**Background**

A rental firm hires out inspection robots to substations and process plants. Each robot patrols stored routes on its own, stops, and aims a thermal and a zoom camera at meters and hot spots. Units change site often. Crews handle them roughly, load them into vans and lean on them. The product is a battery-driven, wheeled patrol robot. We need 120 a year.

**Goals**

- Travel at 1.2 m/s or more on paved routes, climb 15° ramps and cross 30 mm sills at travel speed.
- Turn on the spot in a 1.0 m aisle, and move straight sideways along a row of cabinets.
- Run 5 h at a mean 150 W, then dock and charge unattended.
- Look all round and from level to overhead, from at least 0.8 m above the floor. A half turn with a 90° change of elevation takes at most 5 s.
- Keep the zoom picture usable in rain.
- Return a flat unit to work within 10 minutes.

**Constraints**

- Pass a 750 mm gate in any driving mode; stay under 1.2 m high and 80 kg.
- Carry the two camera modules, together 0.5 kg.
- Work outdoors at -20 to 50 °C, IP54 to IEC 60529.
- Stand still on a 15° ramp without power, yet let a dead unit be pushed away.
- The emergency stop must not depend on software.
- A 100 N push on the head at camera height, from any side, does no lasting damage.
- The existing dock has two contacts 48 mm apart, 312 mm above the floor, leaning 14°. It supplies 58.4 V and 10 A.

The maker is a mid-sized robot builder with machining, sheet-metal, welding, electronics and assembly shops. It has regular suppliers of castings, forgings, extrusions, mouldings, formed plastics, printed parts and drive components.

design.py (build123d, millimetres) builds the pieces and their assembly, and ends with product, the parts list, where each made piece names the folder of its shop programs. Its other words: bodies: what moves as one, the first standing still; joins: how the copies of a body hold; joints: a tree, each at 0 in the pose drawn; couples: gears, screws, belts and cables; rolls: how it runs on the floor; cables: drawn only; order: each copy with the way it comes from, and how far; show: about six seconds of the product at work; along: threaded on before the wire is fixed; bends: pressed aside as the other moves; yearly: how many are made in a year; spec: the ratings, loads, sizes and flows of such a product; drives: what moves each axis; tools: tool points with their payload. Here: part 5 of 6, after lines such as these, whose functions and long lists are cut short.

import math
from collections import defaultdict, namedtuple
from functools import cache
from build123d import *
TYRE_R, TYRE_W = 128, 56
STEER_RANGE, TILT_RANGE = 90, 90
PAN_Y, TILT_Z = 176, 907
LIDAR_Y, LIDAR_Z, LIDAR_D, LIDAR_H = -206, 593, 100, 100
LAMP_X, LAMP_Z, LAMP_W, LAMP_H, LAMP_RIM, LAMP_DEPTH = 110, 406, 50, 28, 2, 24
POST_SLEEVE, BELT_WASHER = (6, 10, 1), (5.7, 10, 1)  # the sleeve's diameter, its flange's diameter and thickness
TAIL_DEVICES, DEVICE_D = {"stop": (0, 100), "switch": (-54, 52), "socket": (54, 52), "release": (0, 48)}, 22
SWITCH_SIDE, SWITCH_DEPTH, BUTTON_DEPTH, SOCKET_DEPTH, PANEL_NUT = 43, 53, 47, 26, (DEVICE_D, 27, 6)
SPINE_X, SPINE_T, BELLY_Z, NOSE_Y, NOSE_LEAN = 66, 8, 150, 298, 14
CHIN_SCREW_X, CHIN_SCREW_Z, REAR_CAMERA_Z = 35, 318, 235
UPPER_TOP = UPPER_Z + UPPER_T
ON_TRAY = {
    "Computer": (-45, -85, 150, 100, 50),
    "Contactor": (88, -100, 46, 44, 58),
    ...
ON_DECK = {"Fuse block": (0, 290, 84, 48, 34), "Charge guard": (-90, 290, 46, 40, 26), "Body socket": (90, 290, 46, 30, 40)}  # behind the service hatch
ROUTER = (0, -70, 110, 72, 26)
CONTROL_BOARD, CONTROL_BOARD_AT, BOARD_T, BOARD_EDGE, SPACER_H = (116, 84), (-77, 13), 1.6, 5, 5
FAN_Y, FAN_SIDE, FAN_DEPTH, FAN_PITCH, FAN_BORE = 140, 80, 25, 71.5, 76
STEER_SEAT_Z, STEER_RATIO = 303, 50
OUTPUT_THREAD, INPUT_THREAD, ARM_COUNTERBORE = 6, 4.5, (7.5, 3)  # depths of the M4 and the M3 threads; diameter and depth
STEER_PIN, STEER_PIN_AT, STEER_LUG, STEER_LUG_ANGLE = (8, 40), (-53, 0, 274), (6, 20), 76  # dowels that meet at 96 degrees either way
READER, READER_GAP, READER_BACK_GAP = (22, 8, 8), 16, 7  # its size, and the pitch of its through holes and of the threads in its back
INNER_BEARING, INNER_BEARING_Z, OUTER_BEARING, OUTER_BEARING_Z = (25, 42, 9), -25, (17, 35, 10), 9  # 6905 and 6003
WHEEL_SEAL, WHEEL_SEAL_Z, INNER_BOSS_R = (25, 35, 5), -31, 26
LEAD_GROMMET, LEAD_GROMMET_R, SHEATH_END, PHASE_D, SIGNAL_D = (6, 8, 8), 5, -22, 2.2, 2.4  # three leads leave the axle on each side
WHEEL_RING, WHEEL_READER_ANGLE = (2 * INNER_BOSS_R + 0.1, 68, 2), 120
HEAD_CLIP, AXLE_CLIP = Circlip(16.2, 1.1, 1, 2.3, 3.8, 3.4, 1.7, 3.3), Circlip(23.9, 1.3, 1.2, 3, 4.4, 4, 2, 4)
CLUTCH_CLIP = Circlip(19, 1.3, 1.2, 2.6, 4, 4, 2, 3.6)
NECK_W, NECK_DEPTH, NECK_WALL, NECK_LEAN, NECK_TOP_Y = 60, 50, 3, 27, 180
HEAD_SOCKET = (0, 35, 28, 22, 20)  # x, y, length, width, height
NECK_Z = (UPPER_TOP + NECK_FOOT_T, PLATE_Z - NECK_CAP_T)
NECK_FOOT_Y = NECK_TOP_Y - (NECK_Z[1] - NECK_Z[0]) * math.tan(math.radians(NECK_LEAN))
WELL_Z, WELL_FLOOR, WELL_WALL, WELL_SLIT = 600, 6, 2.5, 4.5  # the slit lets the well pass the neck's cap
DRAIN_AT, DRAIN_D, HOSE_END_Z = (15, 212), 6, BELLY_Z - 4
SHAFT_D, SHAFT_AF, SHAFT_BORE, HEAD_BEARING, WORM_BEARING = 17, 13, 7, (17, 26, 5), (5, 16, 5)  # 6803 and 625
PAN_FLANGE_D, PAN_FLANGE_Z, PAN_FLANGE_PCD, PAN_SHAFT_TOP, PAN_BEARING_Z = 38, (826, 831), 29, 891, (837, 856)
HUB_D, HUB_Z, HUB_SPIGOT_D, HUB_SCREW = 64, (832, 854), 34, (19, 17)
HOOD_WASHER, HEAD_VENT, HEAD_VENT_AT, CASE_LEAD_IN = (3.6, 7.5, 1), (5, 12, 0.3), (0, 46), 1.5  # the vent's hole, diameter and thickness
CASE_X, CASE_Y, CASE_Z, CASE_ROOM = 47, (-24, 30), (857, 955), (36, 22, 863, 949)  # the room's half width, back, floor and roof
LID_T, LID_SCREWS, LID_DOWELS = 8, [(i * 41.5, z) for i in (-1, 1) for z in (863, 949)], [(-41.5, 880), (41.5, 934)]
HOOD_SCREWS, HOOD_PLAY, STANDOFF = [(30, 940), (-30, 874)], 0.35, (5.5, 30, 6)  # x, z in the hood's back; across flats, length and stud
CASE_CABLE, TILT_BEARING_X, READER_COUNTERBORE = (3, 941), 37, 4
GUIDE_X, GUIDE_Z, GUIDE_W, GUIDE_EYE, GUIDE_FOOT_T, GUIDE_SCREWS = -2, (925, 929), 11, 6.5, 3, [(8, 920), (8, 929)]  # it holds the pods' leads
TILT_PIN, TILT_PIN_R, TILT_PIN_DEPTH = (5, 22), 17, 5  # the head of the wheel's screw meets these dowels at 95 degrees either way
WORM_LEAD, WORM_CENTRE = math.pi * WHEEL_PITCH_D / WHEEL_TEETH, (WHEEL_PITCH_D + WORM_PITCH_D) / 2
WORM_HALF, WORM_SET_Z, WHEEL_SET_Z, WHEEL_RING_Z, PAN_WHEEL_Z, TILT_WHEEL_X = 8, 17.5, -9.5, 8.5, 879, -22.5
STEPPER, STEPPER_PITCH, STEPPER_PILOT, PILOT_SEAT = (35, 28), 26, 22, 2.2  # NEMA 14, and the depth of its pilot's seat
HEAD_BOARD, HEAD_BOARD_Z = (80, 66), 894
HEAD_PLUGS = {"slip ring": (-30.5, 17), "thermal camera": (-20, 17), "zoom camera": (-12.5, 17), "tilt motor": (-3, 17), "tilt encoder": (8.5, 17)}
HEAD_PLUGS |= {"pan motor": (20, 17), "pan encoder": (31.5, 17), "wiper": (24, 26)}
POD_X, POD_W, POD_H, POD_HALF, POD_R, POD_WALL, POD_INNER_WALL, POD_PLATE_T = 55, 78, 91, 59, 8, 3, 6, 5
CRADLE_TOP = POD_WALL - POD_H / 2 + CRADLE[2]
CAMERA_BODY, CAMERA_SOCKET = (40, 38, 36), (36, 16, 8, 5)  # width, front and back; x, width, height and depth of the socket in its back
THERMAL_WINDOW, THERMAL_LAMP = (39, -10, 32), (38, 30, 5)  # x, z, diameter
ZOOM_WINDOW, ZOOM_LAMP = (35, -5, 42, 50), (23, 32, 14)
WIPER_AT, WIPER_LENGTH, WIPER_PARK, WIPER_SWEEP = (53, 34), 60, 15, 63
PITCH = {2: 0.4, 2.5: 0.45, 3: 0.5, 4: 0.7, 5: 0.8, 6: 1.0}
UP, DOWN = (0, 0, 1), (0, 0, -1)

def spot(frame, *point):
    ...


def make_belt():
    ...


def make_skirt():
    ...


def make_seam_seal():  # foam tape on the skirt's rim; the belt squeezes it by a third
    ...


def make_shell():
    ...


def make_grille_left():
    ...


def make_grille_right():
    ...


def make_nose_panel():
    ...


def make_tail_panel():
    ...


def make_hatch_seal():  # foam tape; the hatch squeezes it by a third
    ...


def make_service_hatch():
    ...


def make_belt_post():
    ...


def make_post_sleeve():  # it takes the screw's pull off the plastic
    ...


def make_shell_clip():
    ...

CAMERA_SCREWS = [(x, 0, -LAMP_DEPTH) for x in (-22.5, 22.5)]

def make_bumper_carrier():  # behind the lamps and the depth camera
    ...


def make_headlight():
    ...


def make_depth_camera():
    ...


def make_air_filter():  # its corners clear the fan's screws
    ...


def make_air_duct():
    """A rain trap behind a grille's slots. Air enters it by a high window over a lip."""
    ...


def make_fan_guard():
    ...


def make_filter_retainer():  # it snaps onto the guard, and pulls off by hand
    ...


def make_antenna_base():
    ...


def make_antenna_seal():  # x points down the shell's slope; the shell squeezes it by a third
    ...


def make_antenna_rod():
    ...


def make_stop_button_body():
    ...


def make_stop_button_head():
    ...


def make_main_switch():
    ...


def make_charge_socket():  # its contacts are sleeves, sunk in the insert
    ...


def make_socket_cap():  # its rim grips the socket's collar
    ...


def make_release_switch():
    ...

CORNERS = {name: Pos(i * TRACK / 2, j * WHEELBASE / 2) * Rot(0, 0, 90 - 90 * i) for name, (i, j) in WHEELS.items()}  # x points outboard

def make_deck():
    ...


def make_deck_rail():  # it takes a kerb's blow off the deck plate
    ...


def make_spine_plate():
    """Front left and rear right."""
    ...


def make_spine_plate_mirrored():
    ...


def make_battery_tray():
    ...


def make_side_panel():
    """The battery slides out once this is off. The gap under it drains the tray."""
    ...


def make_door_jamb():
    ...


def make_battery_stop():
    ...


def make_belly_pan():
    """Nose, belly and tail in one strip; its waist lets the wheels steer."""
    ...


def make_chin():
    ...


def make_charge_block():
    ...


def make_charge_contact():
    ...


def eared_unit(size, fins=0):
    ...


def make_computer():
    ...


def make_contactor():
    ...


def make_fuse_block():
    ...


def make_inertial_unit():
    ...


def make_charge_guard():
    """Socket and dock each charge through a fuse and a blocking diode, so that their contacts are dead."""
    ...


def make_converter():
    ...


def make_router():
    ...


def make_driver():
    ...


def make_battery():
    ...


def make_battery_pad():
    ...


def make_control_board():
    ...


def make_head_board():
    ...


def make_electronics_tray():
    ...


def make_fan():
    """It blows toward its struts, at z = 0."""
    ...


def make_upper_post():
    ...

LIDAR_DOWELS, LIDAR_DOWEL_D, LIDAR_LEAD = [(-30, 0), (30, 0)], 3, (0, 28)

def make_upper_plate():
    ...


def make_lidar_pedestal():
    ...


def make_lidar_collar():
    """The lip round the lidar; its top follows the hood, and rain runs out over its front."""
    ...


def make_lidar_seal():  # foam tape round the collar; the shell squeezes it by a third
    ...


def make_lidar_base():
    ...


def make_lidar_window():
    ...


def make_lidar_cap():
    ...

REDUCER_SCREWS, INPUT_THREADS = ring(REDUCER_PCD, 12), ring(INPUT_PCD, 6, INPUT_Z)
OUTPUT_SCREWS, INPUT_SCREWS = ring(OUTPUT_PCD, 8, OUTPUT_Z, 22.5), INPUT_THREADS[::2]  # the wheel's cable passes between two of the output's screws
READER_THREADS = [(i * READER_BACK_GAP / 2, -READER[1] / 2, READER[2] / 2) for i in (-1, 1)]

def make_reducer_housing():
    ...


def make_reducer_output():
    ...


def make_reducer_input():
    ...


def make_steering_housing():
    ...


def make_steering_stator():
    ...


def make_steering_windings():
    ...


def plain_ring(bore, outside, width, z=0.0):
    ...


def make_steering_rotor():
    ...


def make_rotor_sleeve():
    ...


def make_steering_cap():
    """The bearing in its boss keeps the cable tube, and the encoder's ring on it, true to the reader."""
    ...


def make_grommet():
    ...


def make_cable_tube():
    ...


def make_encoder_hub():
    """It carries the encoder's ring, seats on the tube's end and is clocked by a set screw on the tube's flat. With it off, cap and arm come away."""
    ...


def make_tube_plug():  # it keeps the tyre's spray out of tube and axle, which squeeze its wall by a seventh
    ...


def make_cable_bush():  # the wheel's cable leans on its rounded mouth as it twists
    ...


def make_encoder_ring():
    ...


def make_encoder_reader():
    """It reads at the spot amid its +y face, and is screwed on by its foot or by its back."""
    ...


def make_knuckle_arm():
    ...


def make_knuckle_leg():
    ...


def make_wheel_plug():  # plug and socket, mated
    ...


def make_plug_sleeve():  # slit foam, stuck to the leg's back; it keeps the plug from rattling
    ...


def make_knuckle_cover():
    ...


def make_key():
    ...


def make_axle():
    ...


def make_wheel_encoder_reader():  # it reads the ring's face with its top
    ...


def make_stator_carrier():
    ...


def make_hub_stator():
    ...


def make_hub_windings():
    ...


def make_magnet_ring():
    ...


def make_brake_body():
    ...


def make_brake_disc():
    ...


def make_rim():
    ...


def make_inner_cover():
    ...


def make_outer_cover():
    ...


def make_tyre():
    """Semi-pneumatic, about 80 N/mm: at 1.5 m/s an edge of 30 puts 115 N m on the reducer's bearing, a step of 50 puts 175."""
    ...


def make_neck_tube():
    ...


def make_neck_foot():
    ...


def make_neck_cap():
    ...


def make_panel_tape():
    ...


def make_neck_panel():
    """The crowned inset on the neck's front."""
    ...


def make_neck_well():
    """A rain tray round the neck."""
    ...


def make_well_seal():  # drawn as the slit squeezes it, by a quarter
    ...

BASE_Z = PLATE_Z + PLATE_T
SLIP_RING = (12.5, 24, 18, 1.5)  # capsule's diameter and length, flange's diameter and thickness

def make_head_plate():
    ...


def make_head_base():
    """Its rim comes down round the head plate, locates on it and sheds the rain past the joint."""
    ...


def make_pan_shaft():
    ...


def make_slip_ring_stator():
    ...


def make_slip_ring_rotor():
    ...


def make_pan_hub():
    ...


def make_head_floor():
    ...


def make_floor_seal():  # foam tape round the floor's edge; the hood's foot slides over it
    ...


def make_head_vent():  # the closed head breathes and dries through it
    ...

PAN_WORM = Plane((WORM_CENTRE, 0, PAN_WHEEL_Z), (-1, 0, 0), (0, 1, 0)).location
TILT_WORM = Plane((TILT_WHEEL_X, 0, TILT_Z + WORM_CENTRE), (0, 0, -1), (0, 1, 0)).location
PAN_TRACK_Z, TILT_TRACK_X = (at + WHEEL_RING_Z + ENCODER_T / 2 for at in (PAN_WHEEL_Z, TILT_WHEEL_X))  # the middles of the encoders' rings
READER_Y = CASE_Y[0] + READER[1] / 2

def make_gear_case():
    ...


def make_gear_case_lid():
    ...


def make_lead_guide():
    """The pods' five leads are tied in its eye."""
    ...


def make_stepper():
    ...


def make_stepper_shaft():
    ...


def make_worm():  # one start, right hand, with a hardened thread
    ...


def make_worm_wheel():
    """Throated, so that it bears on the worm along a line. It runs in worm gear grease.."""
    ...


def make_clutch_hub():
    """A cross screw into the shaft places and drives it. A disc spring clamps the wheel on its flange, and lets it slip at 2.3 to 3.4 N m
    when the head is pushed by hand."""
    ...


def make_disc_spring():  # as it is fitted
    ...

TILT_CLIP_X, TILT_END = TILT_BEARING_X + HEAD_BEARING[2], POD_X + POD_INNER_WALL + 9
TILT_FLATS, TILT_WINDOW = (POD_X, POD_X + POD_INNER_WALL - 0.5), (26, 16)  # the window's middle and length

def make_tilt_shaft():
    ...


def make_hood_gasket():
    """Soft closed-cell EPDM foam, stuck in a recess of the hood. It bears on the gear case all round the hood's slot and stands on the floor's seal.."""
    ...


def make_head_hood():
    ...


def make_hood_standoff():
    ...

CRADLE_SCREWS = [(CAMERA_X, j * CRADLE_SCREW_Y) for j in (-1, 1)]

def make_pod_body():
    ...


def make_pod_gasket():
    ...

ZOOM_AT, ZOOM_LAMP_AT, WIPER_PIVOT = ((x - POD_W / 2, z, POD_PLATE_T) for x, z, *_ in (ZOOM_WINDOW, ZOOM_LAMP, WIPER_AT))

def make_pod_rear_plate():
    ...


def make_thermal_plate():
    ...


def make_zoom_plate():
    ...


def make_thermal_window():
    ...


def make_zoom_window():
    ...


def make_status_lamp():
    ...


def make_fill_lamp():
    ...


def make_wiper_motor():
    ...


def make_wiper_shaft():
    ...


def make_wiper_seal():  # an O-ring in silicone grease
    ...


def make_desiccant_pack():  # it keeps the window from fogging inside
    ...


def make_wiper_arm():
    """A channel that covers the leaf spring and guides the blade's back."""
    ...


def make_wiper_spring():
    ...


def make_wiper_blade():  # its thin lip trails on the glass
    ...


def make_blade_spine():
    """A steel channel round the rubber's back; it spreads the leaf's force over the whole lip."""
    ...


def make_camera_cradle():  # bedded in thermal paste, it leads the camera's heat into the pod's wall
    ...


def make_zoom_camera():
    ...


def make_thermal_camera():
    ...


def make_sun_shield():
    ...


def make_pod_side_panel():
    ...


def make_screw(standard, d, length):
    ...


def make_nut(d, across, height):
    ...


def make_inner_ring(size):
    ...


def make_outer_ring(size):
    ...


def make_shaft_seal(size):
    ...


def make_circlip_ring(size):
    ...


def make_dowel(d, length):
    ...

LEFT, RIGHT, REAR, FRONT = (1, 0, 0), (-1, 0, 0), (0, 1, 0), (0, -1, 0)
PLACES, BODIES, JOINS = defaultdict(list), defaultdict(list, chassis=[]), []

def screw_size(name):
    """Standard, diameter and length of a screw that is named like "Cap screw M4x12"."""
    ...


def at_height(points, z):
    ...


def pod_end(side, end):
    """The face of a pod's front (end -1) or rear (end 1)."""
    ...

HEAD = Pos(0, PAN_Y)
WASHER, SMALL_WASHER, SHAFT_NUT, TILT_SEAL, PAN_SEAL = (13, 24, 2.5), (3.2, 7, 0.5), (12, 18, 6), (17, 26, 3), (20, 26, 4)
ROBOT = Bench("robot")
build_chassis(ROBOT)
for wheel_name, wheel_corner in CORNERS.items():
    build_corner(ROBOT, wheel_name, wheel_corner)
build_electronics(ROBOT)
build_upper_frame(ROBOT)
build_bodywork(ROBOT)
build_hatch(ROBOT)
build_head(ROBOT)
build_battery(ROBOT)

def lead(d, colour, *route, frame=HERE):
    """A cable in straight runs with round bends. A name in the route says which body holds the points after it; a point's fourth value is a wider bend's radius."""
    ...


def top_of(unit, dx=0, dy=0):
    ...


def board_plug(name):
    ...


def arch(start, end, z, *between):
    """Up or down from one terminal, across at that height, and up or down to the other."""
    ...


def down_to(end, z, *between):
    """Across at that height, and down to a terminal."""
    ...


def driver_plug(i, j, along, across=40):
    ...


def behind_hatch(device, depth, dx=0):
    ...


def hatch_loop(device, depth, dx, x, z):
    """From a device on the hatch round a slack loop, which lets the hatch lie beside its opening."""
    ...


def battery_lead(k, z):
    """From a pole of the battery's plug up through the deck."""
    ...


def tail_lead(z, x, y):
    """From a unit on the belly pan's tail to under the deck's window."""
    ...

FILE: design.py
def signal_leads():
    router, socket = lambda x, y: (x, ROUTER[1] + y, UPPER_TOP), lambda dx: top_of("Body socket", dx, -7)
    neck = lambda x: [(x, NECK_FOOT_Y, 490), (x, NECK_FOOT_Y, NECK_Z[0]), (x, NECK_TOP_Y, NECK_Z[1]), *at_height([(x, NECK_TOP_Y), (x, PAN_Y + HEAD_SOCKET[1] - HEAD_SOCKET[3] / 2)], BASE_Z + 12)]
    leads = [
        lead(3, "grey", *battery_lead(3, 426), *down_to(top_of("Computer", 60, -46), 426, (150, -131))),
        lead(3, "grey", *arch(board_plug("contactor"), top_of("Contactor", -18, 0), 422)),
        lead(3, "grey", *arch(board_plug("computer"), top_of("Computer", 0, 46), 414)),
        lead(3, "grey", *arch(top_of("Inertial unit"), top_of("Computer", 45, 46), 414)),
        lead(4, "yellow", *hatch_loop("stop", BUTTON_DEPTH, 4, -120, 424), (-148, 308, 424), *down_to(board_plug("stop"), 424, (-148, 150))),
        lead(4, "yellow", *behind_hatch("stop", BUTTON_DEPTH, -4), *behind_hatch("release", BUTTON_DEPTH, 4)[::-1]),
        lead(5, "blue", *arch(top_of("Computer", 15, 46), router(-10, -20), 462)),
        lead(5, "blue", *arch(top_of("Computer", 0, -46), (LIDAR_LEAD[0], LIDAR_Y + LIDAR_LEAD[1], LIDAR_Z), 462)),
        lead(4, "black", *arch(socket(0), top_of("Computer", 30, 46), 462)),
        lead(4, "black", *tail_lead(REAR_CAMERA_Z, -12, 228), *down_to(top_of("Computer", -20, 46), 462, (-12, 228))),
        lead(4, "black", *arch(board_plug("head"), neck(-5)[0], 468), *neck(-5)[1:]),
        lead(4, "blue", *arch(router(10, 20), neck(5)[0], 472), *neck(5)[1:]),
    ]
    for i, side, end in ((-1, "right", "front"), (1, "left", "rear")):
        leads += [
            lead(3, "black", *arch(socket(14 + 4 * i), router(30 + 6 * i, 20), 478, (66 + 3 * i, 180))),
            lead(2.5, "black", *arch(socket(4 * i - 12), board_plug(f"{side} lamp"), 430, (50 + 2 * i, 150))),
            lead(2.5, "black", *arch(board_plug(f"{end} fan"), (-20, i * (FAN_Y + 36), BELLY_Z + FAN_DEPTH), 419)),
            lead(3, "grey", *arch(board_plug(f"{end} drivers"), driver_plug(1, i, 174, 32), 436)),
            lead(3, "grey", *arch(driver_plug(1, i, 250, 32), driver_plug(-1, i, 174, 32), 330)),
        ]
    return leads


def head_leads():
    x, z = CASE_CABLE
    board, beside, over_shaft, under_shaft = CASE_Y[0] - LID_T - SPACER_H - BOARD_T, TILT_END + 6.5, TILT_Z + 11.5, TILT_Z - 12

    def from_board(dx, dz, plug):
        across, up = HEAD_PLUGS[plug]
        return ["head", (across, board, HEAD_BOARD_Z + up), (across, -52, HEAD_BOARD_Z + up), (x + dx, -52, z + dz)]

    def down_to_guide(dx, dz, plug, eye):
        return [*from_board(dx, dz, plug), (x + dx, -15, z + dz), (GUIDE_X + eye[0], -15, over_shaft)]

    def into_pod(colour, start, eye, i, mouth, dy, dz, end):
        """Up through the guide's eye, round the free loop, and down through the window into the tilt shaft."""
        held = lead(2, colour, *start, *((GUIDE_X + eye[0], eye[1], h) for h in (over_shaft, GUIDE_Z[1])), frame=HEAD)
        window = [(TILT_WINDOW[0] + i * mouth, dy, TILT_Z + h) for h in (SHAFT_D / 2, dz)]
        turning = lead(2, colour, "pods", *window, (i * beside, dy, TILT_Z + dz), *end, frame=HEAD)
        return held | {"through": held["through"] + turning["through"]}

    def to_camera(i, dz):
        """Back along the camera's side to its socket, which lies open while the pod's rear plate is off."""
        across, back = i * (POD_X + CAMERA_SOCKET[0]), CAMERA_BODY[2] + CAMERA_SOCKET[3]
        return at_height([(i * beside, back + 12), (across, back + 12), (across, back)], TILT_Z + dz)

    wiper = (POD_X + WIPER_AT[0] - 5, 24 - POD_HALF, TILT_Z + WIPER_AT[1])
    to_wiper = [(beside, -14, TILT_Z), (beside, -14, TILT_Z + 24), (wiper[0], -14, wiper[2]), wiper]
    leads = [
        lead(3, "black", *from_board(4, -2, "slip ring"), (x + 4, -15, z - 2), (13, -16, under_shaft), (0, -2, under_shaft), (0, -2, PAN_FLANGE_Z[0] + 9), frame=HEAD),
        lead(2.5, "grey", *from_board(2, 4, "pan motor"), (x + 2, 46, z + 4), (WORM_CENTRE, 46, PAN_WHEEL_Z + STEPPER[0] / 2), frame=HEAD),
        lead(2.5, "grey", *from_board(-1, 4.5, "tilt motor"), (x - 1, 42, z + 4.5), (TILT_WHEEL_X + STEPPER[0] / 2, 48, z + 4.5), frame=HEAD),
        lead(1.5, "grey", *from_board(-5, 1, "tilt encoder"), (x - 5, READER_Y, z + 1), (TILT_TRACK_X, READER_Y, z - 6), (TILT_TRACK_X, READER_Y, TILT_Z + READER[0] / 2), frame=HEAD),
        lead(1.5, "grey", *from_board(5, 1.5, "pan encoder"), (x + 5, READER_Y, z + 1.5), (18, READER_Y, PAN_TRACK_Z), (READER[0] / 2, READER_Y, PAN_TRACK_Z), frame=HEAD),
        into_pod("red", down_to_guide(-1.5, -4.5, "wiper", (0, -2)), (0, -2), 1, 2.5, -1.4, 0, to_wiper),
    ]
    for i, kind, hole in ((-1, "thermal", (-4, -3)), (1, "zoom", (1, -4.5))):
        from_ring = ["head", (i * 1.2, 1.5, PAN_FLANGE_Z[0] + 9), (i * 1.2, 1.5, under_shaft), *((GUIDE_X + i * 1.2, 14.5, h) for h in (under_shaft, over_shaft))]
        leads.append(into_pod("black", down_to_guide(*hole, f"{kind} camera", (2 * i, -0.6)), (2 * i, -0.6), i, 1.2, 0.6, -1.1, to_camera(i, -1.1)))
        leads.append(into_pod("blue", from_ring, (1.2 * i, 1.6), i, 3.5, 0.6, 1.1, to_camera(i, 1.1)))
    for i, colour in ((-1, "black"), (1, "blue")):  # the slip ring's tails lie slack in the base, so that the head lifts 90 before its plug is drawn
        tail = [(2 * i, 0, PAN_FLANGE_Z[0] - SLIP_RING[1]), (2 * i, 0, BASE_Z + 1.6), (2 * i, -42, BASE_Z + 1.6)]
        loop = at_height([(26 * i, -42), (26 * i, HEAD_SOCKET[1]), (i * HEAD_SOCKET[2] / 2, HEAD_SOCKET[1])], BASE_Z + 14)
        leads.append(lead(3, colour, *tail, *loop, frame=HEAD))
    for side, end, top in ((1, (*ZOOM_LAMP[:2], 10), 50), (-1, (*THERMAL_LAMP[:2], 2), 40)):
        across, up = side * (POD_X + end[0]), TILT_Z + end[1]
        leads.append(lead(1.5, "red", "pods", (across + 4 * side, 10, TILT_Z + CRADLE_TOP + top), (across, 10, up), (across, end[2] - POD_HALF, up), frame=HEAD))
    return leads


# ================================================================ assembly
def copies(name, piece):
    return [place * piece for place in PLACES[name]]


if __name__ == "__main__":
    assembly = Compound(
        children=[
            *copies("Battery tray", make_battery_tray()),  # Battery tray
            *copies("Door jamb", make_door_jamb()),  # Door jamb
            *copies("Spine plate", make_spine_plate()),  # Spine plate
            *copies("Spine plate mirrored", make_spine_plate_mirrored()),  # Spine plate mirrored
            *copies("Steering driver", make_driver()),  # Steering driver
            *copies("Wheel driver", make_driver()),  # Wheel driver
            *copies("Belly pan", make_belly_pan()),  # Belly pan
            *copies("Chin", make_chin()),  # Chin
            *copies("Charge block", make_charge_block()),  # Charge block
            *copies("Charge contact", make_charge_contact()),  # Charge contact
            *copies("Deck", make_deck()),  # Deck
            *copies("Deck rail", make_deck_rail()),  # Deck rail
            *copies("Upper post", make_upper_post()),  # Upper post
            *copies("Steering housing", make_steering_housing()),  # Steering housing
            *copies("Steering stop lug", make_dowel(*STEER_LUG)),  # Steering stop lug
            *copies("Steering stop pin", make_dowel(*STEER_PIN)),  # Steering stop pin
            *copies("Steering stator", make_steering_stator()),  # Steering stator
            *copies("Steering windings", make_steering_windings()),  # Steering windings
            *copies("Reducer housing", make_reducer_housing()),  # Reducer housing
            *copies("Reducer output", make_reducer_output()),  # Reducer output
            *copies("Reducer input", make_reducer_input()),  # Reducer input
            *copies("Rotor sleeve", make_rotor_sleeve()),  # Rotor sleeve
            *copies("Steering rotor", make_steering_rotor()),  # Steering rotor
            *copies("Knuckle arm", make_knuckle_arm()),  # Knuckle arm
            *copies("Cable tube", make_cable_tube()),  # Cable tube
            *copies("Tube plug", make_tube_plug()),  # Tube plug
            *copies("Knuckle leg", make_knuckle_leg()),  # Knuckle leg
            *copies("Wheel plug", make_wheel_plug()),  # Wheel plug
            *copies("Plug sleeve", make_plug_sleeve()),  # Plug sleeve
            *copies("Axle", make_axle()),  # Axle
            *copies("Axle circlip", make_circlip_ring(AXLE_CLIP)),  # Axle circlip
            *copies("Lead grommet", plain_ring(*LEAD_GROMMET)),  # Lead grommet
            *copies("Key", make_key()),  # Key
            *copies("Stator carrier", make_stator_carrier()),  # Stator carrier
            *copies("Hub stator", make_hub_stator()),  # Hub stator
            *copies("Hub windings", make_hub_windings()),  # Hub windings
            *copies("Wheel encoder ring", plain_ring(*WHEEL_RING)),  # Wheel encoder ring
            *copies("Wheel encoder reader", make_wheel_encoder_reader()),  # Wheel encoder reader
            *copies("Brake body", make_brake_body()),  # Brake body
            *copies("Brake disc", make_brake_disc()),  # Brake disc
            *copies("Inner cover", make_inner_cover()),  # Inner cover
            *copies("Wheel seal", make_shaft_seal(WHEEL_SEAL)),  # Wheel seal
            *copies("Bearing 6905 inner ring", make_inner_ring(INNER_BEARING)),  # Bearing 6905 inner ring
            *copies("Bearing 6905 outer ring", make_outer_ring(INNER_BEARING)),  # Bearing 6905 outer ring
            *copies("Rim", make_rim()),  # Rim
            *copies("Magnet ring", make_magnet_ring()),  # Magnet ring
            *copies("Tyre", make_tyre()),  # Tyre
            *copies("Outer cover", make_outer_cover()),  # Outer cover
            *copies("Bearing 6003 inner ring", make_inner_ring(OUTER_BEARING)),  # Bearing 6003 inner ring
            *copies("Bearing 6003 outer ring", make_outer_ring(OUTER_BEARING)),  # Bearing 6003 outer ring
            *copies("Washer M12", plain_ring(*WASHER)),  # Washer M12
            *copies("Shaft nut, thread lock", make_nut(*SHAFT_NUT)),  # Shaft nut, thread lock
            *copies("Knuckle cover", make_knuckle_cover()),  # Knuckle cover
            *copies("Steering cap", make_steering_cap()),  # Steering cap
            *copies("Grommet", make_grommet()),  # Grommet
            *copies("Encoder hub", make_encoder_hub()),  # Encoder hub
            *copies("Cable bush", make_cable_bush()),  # Cable bush
            *copies("Encoder ring", make_encoder_ring()),  # Encoder ring
            *copies("Encoder reader", make_encoder_reader()),  # Encoder reader
            *copies("Skirt", make_skirt()),  # Skirt

            *copies("Seam seal", make_seam_seal()),  # Seam seal
            *copies("Belt post", make_belt_post()),  # Belt post
            *copies("Insert M5", plain_ring(5, 6, 8, -8)),  # Insert M5
            *copies("Post sleeve", make_post_sleeve()),  # Post sleeve
            *copies("Electronics tray", make_electronics_tray()),  # Electronics tray
            *copies("Battery pad", make_battery_pad()),  # Battery pad
            *copies("Fan", make_fan()),  # Fan
            *copies("Fan guard", make_fan_guard()),  # Fan guard
            *copies("Filter retainer", make_filter_retainer()),  # Filter retainer
            *copies("Air filter", make_air_filter()),  # Air filter
            *copies("Computer", make_computer()),  # Computer
            *copies("Contactor", make_contactor()),  # Contactor
            *copies("Fuse block", make_fuse_block()),  # Fuse block
            *copies("Charge guard", make_charge_guard()),  # Charge guard
            *copies("Body socket", eared_unit(ON_DECK["Body socket"])),  # Body socket
            *copies("Negative bar", eared_unit(ON_TRAY["Negative bar"])),  # Negative bar
            *copies("Brake chopper", eared_unit(ON_TRAY["Brake chopper"])),  # Brake chopper
            *copies("Release battery", eared_unit(ON_TRAY["Release battery"])),  # Release battery
            *copies("Inertial unit", make_inertial_unit()),  # Inertial unit
            *copies("Converter 24 V", make_converter()),  # Converter 24 V
            *copies("Converter 12 V", make_converter()),  # Converter 12 V
            *copies("Board spacer", plain_ring(3.2, 6, SPACER_H)),  # Board spacer
            *copies("Control board", make_control_board()),  # Control board
            *copies("Upper plate", make_upper_plate()),  # Upper plate
            *copies("Router", make_router()),  # Router
            *copies("Lidar pedestal", make_lidar_pedestal()),  # Lidar pedestal
            *copies("Lidar collar", make_lidar_collar()),  # Lidar collar
            *copies("Lidar seal", make_lidar_seal()),  # Lidar seal
            *copies("Dowel pin", make_dowel(3, 10)),  # Dowel pin
            *copies("Lidar base", make_lidar_base()),  # Lidar base
            *copies("Lidar window", make_lidar_window()),  # Lidar window
            *copies("Lidar cap", make_lidar_cap()),  # Lidar cap
            *copies("Lidar screw", make_screw("ISO4762", 6.35, 12.7)),  # Lidar screw
            *copies("Neck foot", make_neck_foot()),  # Neck foot
            *copies("Neck tube", make_neck_tube()),  # Neck tube
            *copies("Neck cap", make_neck_cap()),  # Neck cap
            *copies("Neck well", make_neck_well()),  # Neck well
            *copies("Well seal", make_well_seal()),  # Well seal
            *copies("Panel tape", make_panel_tape()),  # Panel tape
            *copies("Neck panel", make_neck_panel()),  # Neck panel
            *copies("Drain hose", plain_ring(4, DRAIN_D, WELL_Z + WELL_FLOOR - HOSE_END_Z, HOSE_END_Z)),  # Drain hose
            *copies("Belt", make_belt()),  # Belt
            *copies("Bumper carrier", make_bumper_carrier()),  # Bumper carrier
            *copies("Headlight", make_headlight()),  # Headlight
            *copies("Depth camera", make_depth_camera()),  # Depth camera
            *copies("Shell clip", make_shell_clip()),  # Shell clip
            *copies("Lock nut M4", make_nut(4, 7, 5)),  # Lock nut M4
            *copies("Antenna base", make_antenna_base()),  # Antenna base
            *copies("Antenna rod", make_antenna_rod()),  # Antenna rod
            *copies("Antenna seal", make_antenna_seal()),  # Antenna seal
            *copies("Antenna nut", make_nut(16, 20, 4)),  # Antenna nut
            *copies("Tail panel", make_tail_panel()),  # Tail panel
            *copies("Insert M4", plain_ring(4, 5, 6, -6)),  # Insert M4
            *copies("Hatch seal", make_hatch_seal()),  # Hatch seal
            *copies("Service hatch", make_service_hatch()),  # Service hatch
            *copies("Brake release switch", make_release_switch()),  # Brake release switch
            *copies("Stop button body", make_stop_button_body()),  # Stop button body
            *copies("Stop button head", make_stop_button_head()),  # Stop button head
            *copies("Panel nut M22", make_nut(*PANEL_NUT)),  # Panel nut M22
            *copies("Charge socket", make_charge_socket()),  # Charge socket
            *copies("Socket cap", make_socket_cap()),  # Socket cap
            *copies("Main switch", make_main_switch()),  # Main switch
            *copies("Nose panel", make_nose_panel()),  # Nose panel
            *copies("Grille left", make_grille_left()),  # Grille left
            *copies("Air duct", make_air_duct()),  # Air duct
            *copies("Grille right", make_grille_right()),  # Grille right
            *copies("Shell", make_shell()),  # Shell
            *copies("Sealing washer", plain_ring(*BELT_WASHER)),  # Sealing washer
            *copies("Gear case", make_gear_case()),  # Gear case
            *copies("Hood standoff", make_hood_standoff()),  # Hood standoff
            *copies("Tilt stop pin", make_dowel(*TILT_PIN)),  # Tilt stop pin
            *copies("Stepper", make_stepper()),  # Stepper
            *copies("Stepper shaft", make_stepper_shaft()),  # Stepper shaft
            *copies("Worm", make_worm()),  # Worm
            *copies("Bearing 6803 inner ring", make_inner_ring(HEAD_BEARING)),  # Bearing 6803 inner ring
            *copies("Bearing 6803 outer ring", make_outer_ring(HEAD_BEARING)),  # Bearing 6803 outer ring
            *copies("Worm wheel", make_worm_wheel()),  # Worm wheel
            *copies("Clutch hub", make_clutch_hub()),  # Clutch hub
            *copies("Clutch spring", make_disc_spring()),  # Clutch spring
            *copies("Clutch circlip", make_circlip_ring(CLUTCH_CLIP)),  # Clutch circlip
            *copies("Lead guide", make_lead_guide()),  # Lead guide
            *copies("Tilt shaft", make_tilt_shaft()),  # Tilt shaft
            *copies("Circlip", make_circlip_ring(HEAD_CLIP)),  # Circlip
            *copies("Tilt seal", make_shaft_seal(TILT_SEAL)),  # Tilt seal
            *copies("Pan hub", make_pan_hub()),  # Pan hub
            *copies("Pan seal", make_shaft_seal(PAN_SEAL)),  # Pan seal
            *copies("Pan shaft", make_pan_shaft()),  # Pan shaft
            *copies("Head floor", make_head_floor()),  # Head floor
            *copies("Floor seal", make_floor_seal()),  # Floor seal
            *copies("Head vent", make_head_vent()),  # Head vent
            *copies("Gear case lid", make_gear_case_lid()),  # Gear case lid
            *copies("Bearing 625 inner ring", make_inner_ring(WORM_BEARING)),  # Bearing 625 inner ring
            *copies("Bearing 625 outer ring", make_outer_ring(WORM_BEARING)),  # Bearing 625 outer ring
            *copies("Washer M3", plain_ring(*SMALL_WASHER)),  # Washer M3
            *copies("Head board", make_head_board()),  # Head board
            *copies("Slip ring stator", make_slip_ring_stator()),  # Slip ring stator
            *copies("Slip ring rotor", make_slip_ring_rotor()),  # Slip ring rotor
            *copies("Head base", make_head_base()),  # Head base
            *copies("Head hood", make_head_hood()),  # Head hood
            *copies("Hood gasket", make_hood_gasket()),  # Hood gasket
            *copies("Sealing washer M3", plain_ring(*HOOD_WASHER)),  # Sealing washer M3
            *copies("Pod body", make_pod_body()),  # Pod body
            *copies("Camera cradle", make_camera_cradle()),  # Camera cradle
            *copies("Zoom camera", make_zoom_camera()),  # Zoom camera
            *copies("Pod side panel", make_pod_side_panel()),  # Pod side panel
            *copies("Sun shield", make_sun_shield()),  # Sun shield
            *copies("Zoom plate", make_zoom_plate()),  # Zoom plate
            *copies("Zoom window", make_zoom_window()),  # Zoom window
            *copies("Fill lamp", make_fill_lamp()),  # Fill lamp
            *copies("Wiper motor", make_wiper_motor()),  # Wiper motor
            *copies("Wiper shaft", make_wiper_shaft()),  # Wiper shaft
            *copies("Wiper seal", make_wiper_seal()),  # Wiper seal
            *copies("Wiper arm", make_wiper_arm()),  # Wiper arm
            *copies("Wiper spring", make_wiper_spring()),  # Wiper spring
            *copies("Wiper blade", make_wiper_blade()),  # Wiper blade
            *copies("Blade spine", make_blade_spine()),  # Blade spine
            *copies("Pod rear plate", make_pod_rear_plate()),  # Pod rear plate
            *copies("Desiccant pack", make_desiccant_pack()),  # Desiccant pack
            *copies("Pod gasket", make_pod_gasket()),  # Pod gasket
            *copies("Thermal camera", make_thermal_camera()),  # Thermal camera
            *copies("Thermal plate", make_thermal_plate()),  # Thermal plate
            *copies("Thermal window", make_thermal_window()),  # Thermal window
            *copies("Status lamp", make_status_lamp()),  # Status lamp
            *copies("Head plate", make_head_plate()),  # Head plate
            *copies("Head socket", eared_unit(HEAD_SOCKET)),  # Head socket
            *copies("Battery", make_battery()),  # Battery
            *copies("Side panel", make_side_panel()),  # Side panel
            *copies("Battery stop", make_battery_stop()),  # Battery stop
            *copies("Countersunk screw M3x12, thread lock", make_screw("ISO10642", 3, 12)),  # Countersunk screw M3x12, thread lock
            *copies("Countersunk screw M3x20, thread lock", make_screw("ISO10642", 3, 20)),  # Countersunk screw M3x20, thread lock
            *copies("Countersunk screw M4x16, thread lock", make_screw("ISO10642", 4, 16)),  # Countersunk screw M4x16, thread lock
            *copies("Countersunk screw M5x12, thread lock", make_screw("ISO10642", 5, 12)),  # Countersunk screw M5x12, thread lock
            *copies("Set screw M3x4, thread lock", make_screw("ISO4026", 3, 4)),  # Set screw M3x4, thread lock
            *copies("Set screw M3x5, thread lock", make_screw("ISO4026", 3, 5)),  # Set screw M3x5, thread lock
            *copies("Cap screw M2x5, thread lock", make_screw("ISO4762", 2, 5)),  # Cap screw M2x5, thread lock
            *copies("Cap screw M2.5x8, thread lock", make_screw("ISO4762", 2.5, 8)),  # Cap screw M2.5x8, thread lock
            *copies("Cap screw M3x8, thread lock", make_screw("ISO4762", 3, 8)),  # Cap screw M3x8, thread lock
            *copies("Cap screw M3x10, thread lock", make_screw("ISO4762", 3, 10)),  # Cap screw M3x10, thread lock
            *copies("Cap screw M3x16, thread lock", make_screw("ISO4762", 3, 16)),  # Cap screw M3x16, thread lock
            *copies("Cap screw M3x25, thread lock", make_screw("ISO4762", 3, 25)),  # Cap screw M3x25, thread lock
            *copies("Cap screw M4x8, thread lock", make_screw("ISO4762", 4, 8)),  # Cap screw M4x8, thread lock
            *copies("Cap screw M4x10, thread lock", make_screw("ISO4762", 4, 10)),  # Cap screw M4x10, thread lock
            *copies("Cap screw M4x12, thread lock", make_screw("ISO4762", 4, 12)),  # Cap screw M4x12, thread lock
            *copies("Cap screw M4x16, thread lock", make_screw("ISO4762", 4, 16)),  # Cap screw M4x16, thread lock
            *copies("Cap screw M4x20, thread lock", make_screw("ISO4762", 4, 20)),  # Cap screw M4x20, thread lock
            *copies("Cap screw M4x25", make_screw("ISO4762", 4, 25)),  # Cap screw M4x25
            *copies("Cap screw M4x25, thread lock", make_screw("ISO4762", 4, 25)),  # Cap screw M4x25, thread lock
            *copies("Cap screw M5x8, thread lock", make_screw("ISO4762", 5, 8)),  # Cap screw M5x8, thread lock
            *copies("Cap screw M5x12, thread lock", make_screw("ISO4762", 5, 12)),  # Cap screw M5x12, thread lock
            *copies("Cap screw M5x16, thread lock", make_screw("ISO4762", 5, 16)),  # Cap screw M5x16, thread lock
            *copies("Cap screw M5x20, thread lock", make_screw("ISO4762", 5, 20)),  # Cap screw M5x20, thread lock
            *copies("Cap screw M6x12, thread lock", make_screw("ISO4762", 6, 12)),  # Cap screw M6x12, thread lock
            *copies("Cap screw M6x16, thread lock", make_screw("ISO4762", 6, 16)),  # Cap screw M6x16, thread lock
            *copies("Button screw M3x6, thread lock", make_screw("ISO7380", 3, 6)),  # Button screw M3x6, thread lock
            *copies("Button screw M3x8", make_screw("ISO7380", 3, 8)),  # Button screw M3x8
            *copies("Button screw M3x8, thread lock", make_screw("ISO7380", 3, 8)),  # Button screw M3x8, thread lock
            *copies("Bright button screw M4x6, thread lock", make_screw("ISO7380", 4, 6)),  # Bright button screw M4x6, thread lock
            *copies("Bright button screw M4x12, thread lock", make_screw("ISO7380", 4, 12)),  # Bright button screw M4x12, thread lock
            *copies("Button screw M4x8", make_screw("ISO7380", 4, 8)),  # Button screw M4x8
            *copies("Button screw M4x12", make_screw("ISO7380", 4, 12)),  # Button screw M4x12
            *copies("Button screw M4x12, thread lock", make_screw("ISO7380", 4, 12)),  # Button screw M4x12, thread lock
            *copies("Button screw M4x20, thread lock", make_screw("ISO7380", 4, 20)),  # Button screw M4x20, thread lock
            *copies("Button screw M5x10", make_screw("ISO7380", 5, 10)),  # Button screw M5x10
            *copies("Tapping screw 3.5x9.5", make_screw("TAPPING", 3.5, 9.5)),  # Tapping screw 3.5x9.5
            *copies("Tapping screw 3.5x13", make_screw("TAPPING", 3.5, 13)),  # Tapping screw 3.5x13
            *copies("Tapping screw 4.8x16", make_screw("TAPPING", 4.8, 16)),  # Tapping screw 4.8x16
        ]
    )


# ================================================================ product
AL, AL_SHEET = "aluminium 6061-T6", "aluminium 5052-H32"
SHELL_GREY, HEAD_GREY, BLACK, TRIM_BLACK = "#6f7676 paint", "#45494b paint", "#17181a paint", "#1b1d20 paint"


def made(material, finish, *names, **more):
    return {name: {"folder": name.lower().replace(" ", "_"), "material": material, "finish": finish, **more} for name in names}


def bought(what, parts, material="aluminium"):
    """A bought unit: each of its parts with grams, finish and, where screws go in, its threads."""
    return {name: {"bought": what, "material": material, "grams": p[0], "finish": p[1], **({"threads": p[2]} if p[2:] else {})} for name, p in parts.items()}


def threads(points, way, d, depth, pitch=None, male=False):
    return [{"male": male, "d": d, "pitch": pitch or PITCH[d], "from": list(p), "to": list(Vector(p) + Vector(way) * depth)} for p in points]


ORIGIN = [(0, 0, 0)]
BLADE, BLACK_SCREWS = "wiper blade 46, EPDM lip in a stainless spine", ("Button", "Countersunk screw M3")
KNUCKLE_SCREWS = ("M4x20", "M4x25")  # arm to reducer and leg to arm: high-tensile, tightened to 4 N m
BUSH = threads(ORIGIN, DOWN, DEVICE_D, 13, 1.5, male=True)
CAMERA_THREADS = threads(at_height(CRADLE_SCREWS, CRADLE_TOP), UP, 3, 6)
PIECES = {
    **made("ABS", SHELL_GREY, "Shell"),
    **made("ABS", TRIM_BLACK, "Belt", "Skirt"),
    **made("ASA", TRIM_BLACK, "Chin", "Nose panel", "Tail panel"),
    **made("ASA", "#1b1d20 plastic", "Grille left", "Grille right"),
    **made("ASA", "black plastic", "Belt post", "Battery stop", "Neck well", "Air duct"),
    **made("ASA", HEAD_GREY, "Head hood"),
    **made("ASA", SHELL_GREY, "Lidar collar"),
    **made("PA12", HEAD_GREY, "Neck panel"),
    **made("PA12", "black plastic", "Bumper carrier", "Lead guide"),
    **made(AL, "black anodised aluminium", "Rim"),
    **made("stainless steel 304", "stainless steel", "Shell clip"),
    **made(AL, BLACK, "Deck", "Spine plate", "Spine plate mirrored", "Knuckle arm", "Knuckle leg", "Steering housing", "Inner cover", "Outer cover"),
    **made(AL_SHEET, BLACK, "Battery tray", "Belly pan", "Knuckle cover", "Side panel", "Service hatch"),
    **made(AL_SHEET, "aluminium", "Electronics tray"),
    **made(AL, "aluminium", "Deck rail", "Door jamb", "Camera cradle"),
    **made("stainless spring steel 301", "stainless steel", "Wiper spring", flexible=True),
    **made(AL, "aluminium", "Upper post", "Upper plate", "Lidar pedestal", "Rotor sleeve", "Steering cap", "Cable tube", "Encoder hub", "Stator carrier", "Gear case", "Gear case lid"),
    **made(AL, HEAD_GREY, "Neck foot", "Neck cap", "Head plate", "Head base", "Pan hub", "Zoom plate", "Thermal plate", "Pod rear plate"),
    **made("aluminium 6063-T6", HEAD_GREY, "Neck tube", "Pod body"),
    **made(AL_SHEET, HEAD_GREY, "Head floor", "Sun shield", "Pod side panel"),
    **made("steel C45", "zinc steel", "Axle"),
    **made("steel C45", "blackened steel", "Worm"),
    **made("stainless steel 303", "stainless steel", "Pan shaft", "Tilt shaft", "Clutch hub"),
    **made("rubber EPDM", "black rubber", "Pod gasket"),
    **made("foam", "black foam", "Hood gasket"),
    **made("FR4", "green plastic", "Control board", "Head board"),
    **bought(
        "self-heating LiFePO4 battery 51.2 V 20 Ah, IP65, with handles, fuse 40 A, protection, thermistor, CAN, and a keyed plug with separate charge poles",
        {"Battery": (9500, "#24456e plastic")},
        "ABS",
    ),
    **bought("LiFePO4 standby battery 25.6 V 1.1 Ah, with fuse 5 A, protection, thermistor and 24 V charger", {"Release battery": (380, "#24456e plastic")}, "ABS"),
    **bought("brake chopper 48 V, clamps at 60 V, 15 A, with resistor 100 W and thermal switch", {"Brake chopper": (250, "aluminium")}),
    **bought("charge combiner 80 V, two inputs, each with ideal diode 20 A and fuse 15 A", {"Charge guard": (70, "black anodised aluminium")}),
    **bought("covered bus bar 80 V 60 A, 8 terminals", {"Negative bar": (40, "black plastic")}, "PA6"),
    **bought("surface socket with latching plug, 2 coaxial, USB 3 and 4 poles", {"Body socket": (60, "grey plastic")}, "PA6"),
    **bought("surface socket with keyed latching plug, 5 poles 3 A and 4 Ethernet pairs, IP67", {"Head socket": (22, "grey plastic")}, "PA6"),
    **bought("hub motor cable plug and socket, 3 poles 25 A and 12 signal poles, keyed, IP67", {"Wheel plug": (18, "black plastic")}, "PA6"),
    **bought("EPDM foam holder 39 x 32 x 24, bore 15, slit, self-adhesive", {"Plug sleeve": (3, "black foam")}, "foam"),
    **bought("foam pad 180 x 28 x 12, self-adhesive, with slip film", {"Battery pad": (7, "black foam")}, "foam"),
    **bought("dual brushless servo driver 48 V, 2 x 20 A peak, CAN, heat sink", {"Wheel driver": (480, "black anodised aluminium")}),
    **bought("dual brushless servo driver 48 V, 2 x 10 A peak, CAN, heat sink", {"Steering driver": (440, "black anodised aluminium")}),
    **bought("fanless computer 12 V 30 W", {"Computer": (900, "black anodised aluminium")}),
    **bought("contactor 80 V 40 A, 2 poles in series, coil 24 V, with mirror contact and precharge resistor", {"Contactor": (230, "black plastic")}, "PA6"),
    **bought("fuse block 80 V, 6 ways, with fuses 30, 5 and 5 A for 80 V DC and a spare of each", {"Fuse block": (110, "black plastic")}, "PA6"),
    **bought("inertial measurement unit, 9 axes, USB", {"Inertial unit": (45, "#b3261e paint")}),
    **bought("DC converter 48 V to 24 V 6 A", {"Converter 24 V": (270, "aluminium")}),
    **bought("DC converter 48 V to 12 V 10 A", {"Converter 12 V": (270, "aluminium")}),
    **bought("4G and Wi-Fi router with Ethernet switch, 12 V 5 W, external antennas", {"Router": (240, "#30343a paint")}),
    **bought("axial fan 80 x 80 x 25, 24 V 2 W, 64 m3/h", {"Fan": (74, "black plastic")}, "PBT-GF30"),
    **bought("acrylic foam tape 50 x 134 x 0.8, double-sided", {"Panel tape": (3, "black foam")}, "foam"),
    **bought("filter guard for a fan 80 x 80", {"Fan guard": (9, "black plastic")}, "PA6"),
    **bought("snap-on filter retainer for a fan 80 x 80", {"Filter retainer": (10, "black plastic")}, "PA6"),
    **bought("filter foam for a fan 80 x 80, 5 thick, open cell", {"Air filter": (0.9, "black foam")}, "foam"),
    **bought("rubber grommet for a hole of 8, panel 3, bore 5, EPDM", {"Grommet": (0.5, "black rubber")}, "rubber"),
    **bought("rubber sleeve grommet 8 x 6 x 8, EPDM", {"Lead grommet": (0.2, "black rubber")}, "rubber"),
    **bought("slit cable seal for a bore of 13, 8 long, cable 8, EPDM", {"Tube plug": (1, "black rubber")}, "rubber"),
    **bought("flanged cable bush for a bore of 13, bore 10", {"Cable bush": (0.8, "black plastic")}, "PA6"),
    **bought("PVC hose 6 x 4, for solvent cement", {"Drain hose": (8, "black plastic")}, "PVC"),
    **bought("EPDM foam sealing tape 3 x 3, self-adhesive", {"Seam seal": (3, "black foam")}, "foam"),
    **bought("EPDM foam sealing strip 6 x 6", {"Well seal": (0.3, "black foam")}, "foam"),
    **bought("EPDM foam sealing tape 9 x 1.5, self-adhesive", {"Lidar seal": (0.7, "black foam")}, "foam"),
    **bought("EPDM foam tube 20 x 24.5, cut at a slant", {"Antenna seal": (0.3, "black foam")}, "foam"),
    **bought("EPDM foam sealing tape 3 x 3, self-adhesive, 550 long", {"Hatch seal": (0.7, "black foam")}, "foam"),
    **bought("bonded sealing washer M5, 5.7 x 10 x 1, stainless with EPDM lip", {"Sealing washer": (0.4, "stainless steel")}, "stainless steel"),
    **bought("bonded sealing washer M3, 3.6 x 7.5 x 1, stainless with EPDM lip", {"Sealing washer M3": (0.2, "stainless steel")}, "stainless steel"),
    **bought("soft EPDM foam sealing tape 3 x 2, self-adhesive, with slip film", {"Floor seal": (0.3, "black foam")}, "foam"),
    **bought("self-adhesive breather membrane 12 on a polyester backing, IP67", {"Head vent": (0.05, "white plastic")}, "PET"),
    **bought("silica gel pack 40 x 20 x 8 in polyester fleece, self-adhesive", {"Desiccant pack": (5, "white plastic")}, "PET"),
    **bought("flanged compression limiter M4, 6 x 19, flange 10", {"Post sleeve": (0.9, "aluminium")}),
    **bought(
        "docking block 80 V 16 A with two sprung contacts",
        {"Charge block": (70, "black plastic", threads([(i * CHIN_SCREW_X, 0, 0) for i in (-1, 1)], UP, 4, 10)), "Charge contact": (25, "brass")},
        "PA6",
    ),
    **bought(
        "strain wave reducer, hollow unit 20, 50 to 1, 25 N m, bore 21, crossed roller bearing for 187 N m of tilting moment",
        {
            "Reducer housing": (938, "blackened steel"),
            "Reducer output": (276, "blackened steel", threads(OUTPUT_SCREWS, UP, 4, OUTPUT_THREAD)),
            "Reducer input": (120, "steel", threads(INPUT_THREADS, DOWN, 3, INPUT_THREAD)),
        },
        "steel",
    ),
    **bought(
        "frameless torque motor 70 x 10, bore 40, 48 V, 0.75 N m, Hall sensors",
        {"Steering stator": (89, "steel"), "Steering windings": (103, "copper"), "Steering rotor": (72, "nickel")},
        "steel",
    ),
    **bought(
        "frameless outer rotor hub motor 174 x 16, 48 V 200 W, 12 N m, Hall sensors",
        {"Hub stator": (720, "steel"), "Hub windings": (520, "copper"), "Magnet ring": (460, "nickel")},
        "steel",
    ),
    **bought("spring-applied brake 116 x 15, 24 V 15 W, 18 N m", {"Brake body": (780, "blackened steel"), "Brake disc": (45, "#4a4038 plastic")}, "steel"),
    **bought("semi-pneumatic band tyre for hub motors, 256 x 56, hollow, 80 N/mm, for bonding to a plain rim of 190, EPDM", {"Tyre": (720, "black rubber")}, "rubber"),
    **bought("axial magnetic encoder ring 68, bore 52, 96 poles", {"Wheel encoder ring": (18, "steel")}, "steel"),
    **bought("incremental magnetic encoder reader, 5 V, 1536 lines a turn", {"Wheel encoder reader": (5, "black plastic")}, "PA6"),
    **bought("deep groove ball bearing 6905 2RS C3, 25 x 42 x 9", {"Bearing 6905 inner ring": (14, "steel"), "Bearing 6905 outer ring": (28, "steel")}, "steel"),
    **bought("deep groove ball bearing 6003 2RS C3, 17 x 35 x 10", {"Bearing 6003 inner ring": (13, "steel"), "Bearing 6003 outer ring": (26, "steel")}, "steel"),
    **bought("absolute magnetic encoder ring 31, bore 19", {"Encoder ring": (11, "steel")}, "steel"),
    **bought("absolute magnetic encoder reader, 18 bit, 3.3 V", {"Encoder reader": (5, "black plastic", threads(READER_THREADS, REAR, 2.5, 5))}, "PA6"),
    **bought("lip seal 25 x 35 x 5, NBR", {"Wheel seal": (4, "black rubber")}, "rubber"),
    **bought("lip seal 17 x 26 x 3, NBR", {"Tilt seal": (2, "black rubber")}, "rubber"),
    **bought("lip seal 20 x 26 x 4, NBR", {"Pan seal": (2, "black rubber")}, "rubber"),
    **bought("parallel key DIN 6885 A 6 x 6 x 12", {"Key": (3, "steel")}, "steel"),
    "Circlip": {"bought": "shaft circlip DIN 471 17 x 1, groove 16.2 x 1.1", "material": "spring steel", "finish": "blackened spring steel", "grams": 0.833},
    "Axle circlip": {"bought": "shaft circlip DIN 471 25 x 1.2, groove 23.9 x 1.3", "material": "spring steel", "finish": "blackened spring steel", "grams": 1.9},
    "Clutch circlip": {"bought": "shaft circlip DIN 471 20 x 1.2, groove 19 x 1.3", "material": "spring steel", "finish": "blackened spring steel", "grams": 1.3},
    "Clutch spring": {"bought": "disc spring DIN 2093 C, 40 x 20.4 x 1, free 2.3 high, fitted 1.35 high at 1000 N", "material": "spring steel 51CrV4", "finish": "blackened spring steel", "grams": 7.3},
    **bought("throated worm wheel, module 0.8, 50 teeth, for a right-hand worm of 11.2 with one start, bore 20", {"Worm wheel": (66, "bronze")}, "phosphor bronze"),
    **bought(
        "aluminium hexagon standoff M3 x 30, male and female",
        {"Hood standoff": (2, "aluminium", threads(ORIGIN, DOWN, 3, STANDOFF[2], male=True) + threads([(0, 0, STANDOFF[1])], DOWN, 3, STANDOFF[2] + 1))},
    ),
    **bought("aluminium round spacer M3 x 5, plain, outside 6", {"Board spacer": (0.3, "aluminium")}),
    **bought(
        "16 channel lidar, 360 degrees, 12 V 8 W, Ethernet",
        {"Lidar base": (400, "#c3c6c8 paint", threads(ORIGIN, UP, 6.35, 10, 1.27)), "Lidar window": (300, "#0d4a63 paint"), "Lidar cap": (130, "#d2d5d6 paint")},
    ),
    **bought("socket cap screw 1/4-20 UNC x 1/2, stainless", {"Lidar screw": (6, "stainless steel", threads(ORIGIN, DOWN, 6.35, 12.7, 1.27, male=True))}, "stainless steel"),
    **bought("twin LED headlight 24 V 4 W, aluminium body, IP67", {"Headlight": (45, "#eef3ff plastic", threads([(0, 0, -LAMP_DEPTH)], UP, 4, 9))}),
    **bought("stereo depth camera, USB 5 V 3 W", {"Depth camera": (85, "#2a2c30 paint", threads(CAMERA_SCREWS, UP, 3, 6))}),
    **bought(
        "fibreglass rod antenna 2.4 GHz and 4G, N bulkhead",
        {"Antenna base": (70, "#a9aaa6 paint", threads(ORIGIN, DOWN, 16, 16, 1, male=True)), "Antenna rod": (75, "#c9cbc8 plastic")},
        "PC",
    ),
    **bought("bulkhead nut M16 x 1, nickel-plated", {"Antenna nut": (5, "nickel", threads(ORIGIN, UP, 16, 4, 1))}, "brass"),
    **bought("emergency stop switch for a 22 mm hole, mushroom head, one-piece body, 2 NC", {"Stop button body": (45, "yellow plastic", BUSH), "Stop button head": (15, "red plastic")}, "PA6"),
    **bought("rotary cam switch 43 x 43, central fixing 22 mm, 80 V 40 A", {"Main switch": (130, "black plastic", threads(ORIGIN, UP, DEVICE_D, 8, 1.5, male=True))}, "PA6"),
    **bought("charging socket 22 mm, 4 recessed female contacts, 80 V 16 A, IP67", {"Charge socket": (30, "black plastic", BUSH)}, "PA6"),
    **bought("sealing cap for a 22 mm socket, EPDM", {"Socket cap": (4, "black rubber")}, "rubber"),
    **bought("key switch for a 22 mm hole, spring return, IP65, 24 V 5 A, 1 changeover, 1 NO, 1 NC", {"Brake release switch": (50, "black plastic", BUSH)}, "PA6"),
    **bought("panel nut M22 x 1.5", {"Panel nut M22": (2, "black plastic", threads(ORIGIN, UP, DEVICE_D, PANEL_NUT[2], 1.5))}, "PA6"),
    **bought("stepper motor NEMA 14, 35 x 28, 0.12 N m, 0.8 A, through holes for rear mounting", {"Stepper": (125, "black anodised aluminium"), "Stepper shaft": (6.5, "steel")}, "steel"),
    **bought("capsule slip ring 12.5, 18 ways, 2 A and two links of 100 Mbit Ethernet", {"Slip ring stator": (8, "black plastic"), "Slip ring rotor": (3, "black plastic")}, "PA6"),
    **bought("zoom camera module, 20 x, 24 V 6 W, Ethernet, with lamp output", {"Zoom camera": (290, "black anodised aluminium", CAMERA_THREADS)}),
    **bought("thermal camera module 640 x 512, 24 V 3 W, Ethernet", {"Thermal camera": (220, "black anodised aluminium", CAMERA_THREADS)}),
    **bought("optical window 42 x 50 x 2, tinted", {"Zoom window": (10, "#14171a glass")}, "glass"),
    **bought("germanium window 32 x 2", {"Thermal window": (8.5, "#b9c4b0 glass")}, "glass"),
    **bought("LED spot lamp 14 mm, 24 V 1 W", {"Fill lamp": (6, "#dfe6e8 plastic")}, "PC"),
    **bought("LED indicator 5 mm, 24 V", {"Status lamp": (0.5, "white plastic")}, "PC"),
    **bought("sealed wiper servo 5 V, 0.2 N m, -30 to 70 C, with potentiometer and stainless shaft", {"Wiper motor": (14, "black plastic"), "Wiper shaft": (2, "stainless steel")}, "PA6"),
    **bought("channel wiper arm 60", {"Wiper arm": (10, "#b8bcbe paint")}, "stainless steel"),
    **bought(BLADE, {"Wiper blade": (0.3, "black rubber")}, "rubber"),
    **bought(BLADE, {"Blade spine": (1, "stainless steel")}, "stainless steel"),
    "Wiper seal": {"bought": "ORING 4x1.5"},
    **{name: {"bought": "BEARING " + name.split()[1]} for name in PLACES if name.startswith(("Bearing 6803", "Bearing 625"))},
    **{name: {"bought": f"{screw_size(name)[0]} {name.split(',')[0].split()[-1]}", "finish": "black zinc flake" if name.startswith(BLACK_SCREWS) else "stainless steel"} for name in PLACES if " screw " in name},
    **{f"Cap screw {size}, thread lock": {"bought": f"ISO4762 {size} class 10.9", "finish": "black zinc flake"} for size in KNUCKLE_SCREWS},
    "Lock nut M4": {"bought": "ISO10511 M4"},
    "Washer M3": {"bought": "ISO7089 M3"},
    "Washer M12": {"bought": "ISO7089 M12"},
    "Shaft nut, thread lock": {"bought": "ISO4035 M12x1"},
    "Insert M4": {"bought": "INSERT M4x6"},
    "Insert M5": {"bought": "INSERT M5x8"},
    "Dowel pin": {"bought": "ISO2338 3x10"},
    "Tilt stop pin": {"bought": "ISO2338 5x22"},
    "Steering stop lug": {"bought": "ISO2338 6x20", "finish": "stainless steel"},
    "Steering stop pin": {"bought": "ISO2338 8x40", "finish": "stainless steel"},
}


def hinge(name, on, moves, at, axis, limits=None):
    return {"name": name, "type": "hinge", "on": on, "moves": moves, "at": list(at), "axis": list(axis), **({"range": limits} if limits else {})}


def drive(joint, fixed, moving, k, rated, peak, speed, **more):
    return {"joint": joint, "by": [f"{fixed}-{k}", f"{moving}-{k}"], "rated": rated, "peak": peak, "speed": speed, **more}


JOINTS, COUPLES, DRIVES = [], [], []
for k, (name, corner) in enumerate(CORNERS.items(), 1):
    centre = spot(corner, 0, 0, TYRE_R)
    JOINTS += [
        hinge(f"{name} steering", "chassis", f"{name} knuckle", centre, UP, [-STEER_RANGE, STEER_RANGE]),
        hinge(f"{name} steering rotor", "chassis", f"{name} steering rotor", centre, UP),
        hinge(f"{name} wheel", f"{name} knuckle", f"{name} wheel", centre, LEFT),
    ]
    COUPLES.append({"follows": f"{name} steering rotor", "drive": f"{name} steering", "ratio": -STEER_RATIO, "between": [f"Reducer input-{k}", f"Reducer output-{k}"], "unit": True})
    DRIVES += [drive(f"{name} steering", "Steering stator", "Steering rotor", k, 12, 30, 90), drive(f"{name} wheel", "Hub stator", "Magnet ring", k, 10, 25, 672, brake=True)]
JOINTS += [
    hinge("pan", "chassis", "head", (0, PAN_Y, HUB_Z[0]), UP),
    hinge("tilt", "head", "pods", (0, PAN_Y, TILT_Z), LEFT, [-TILT_RANGE, TILT_RANGE]),
    hinge("pan worm", "head", "pan worm", spot(HEAD * PAN_WORM, 0, 0, 0), REAR),
    hinge("tilt worm", "head", "tilt worm", spot(HEAD * TILT_WORM, 0, 0, 0), REAR),
    hinge("wiper", "pods", "wiper", spot(HEAD * pod_end(1, -1), *WIPER_PIVOT), FRONT, [-WIPER_SWEEP, 0]),
]
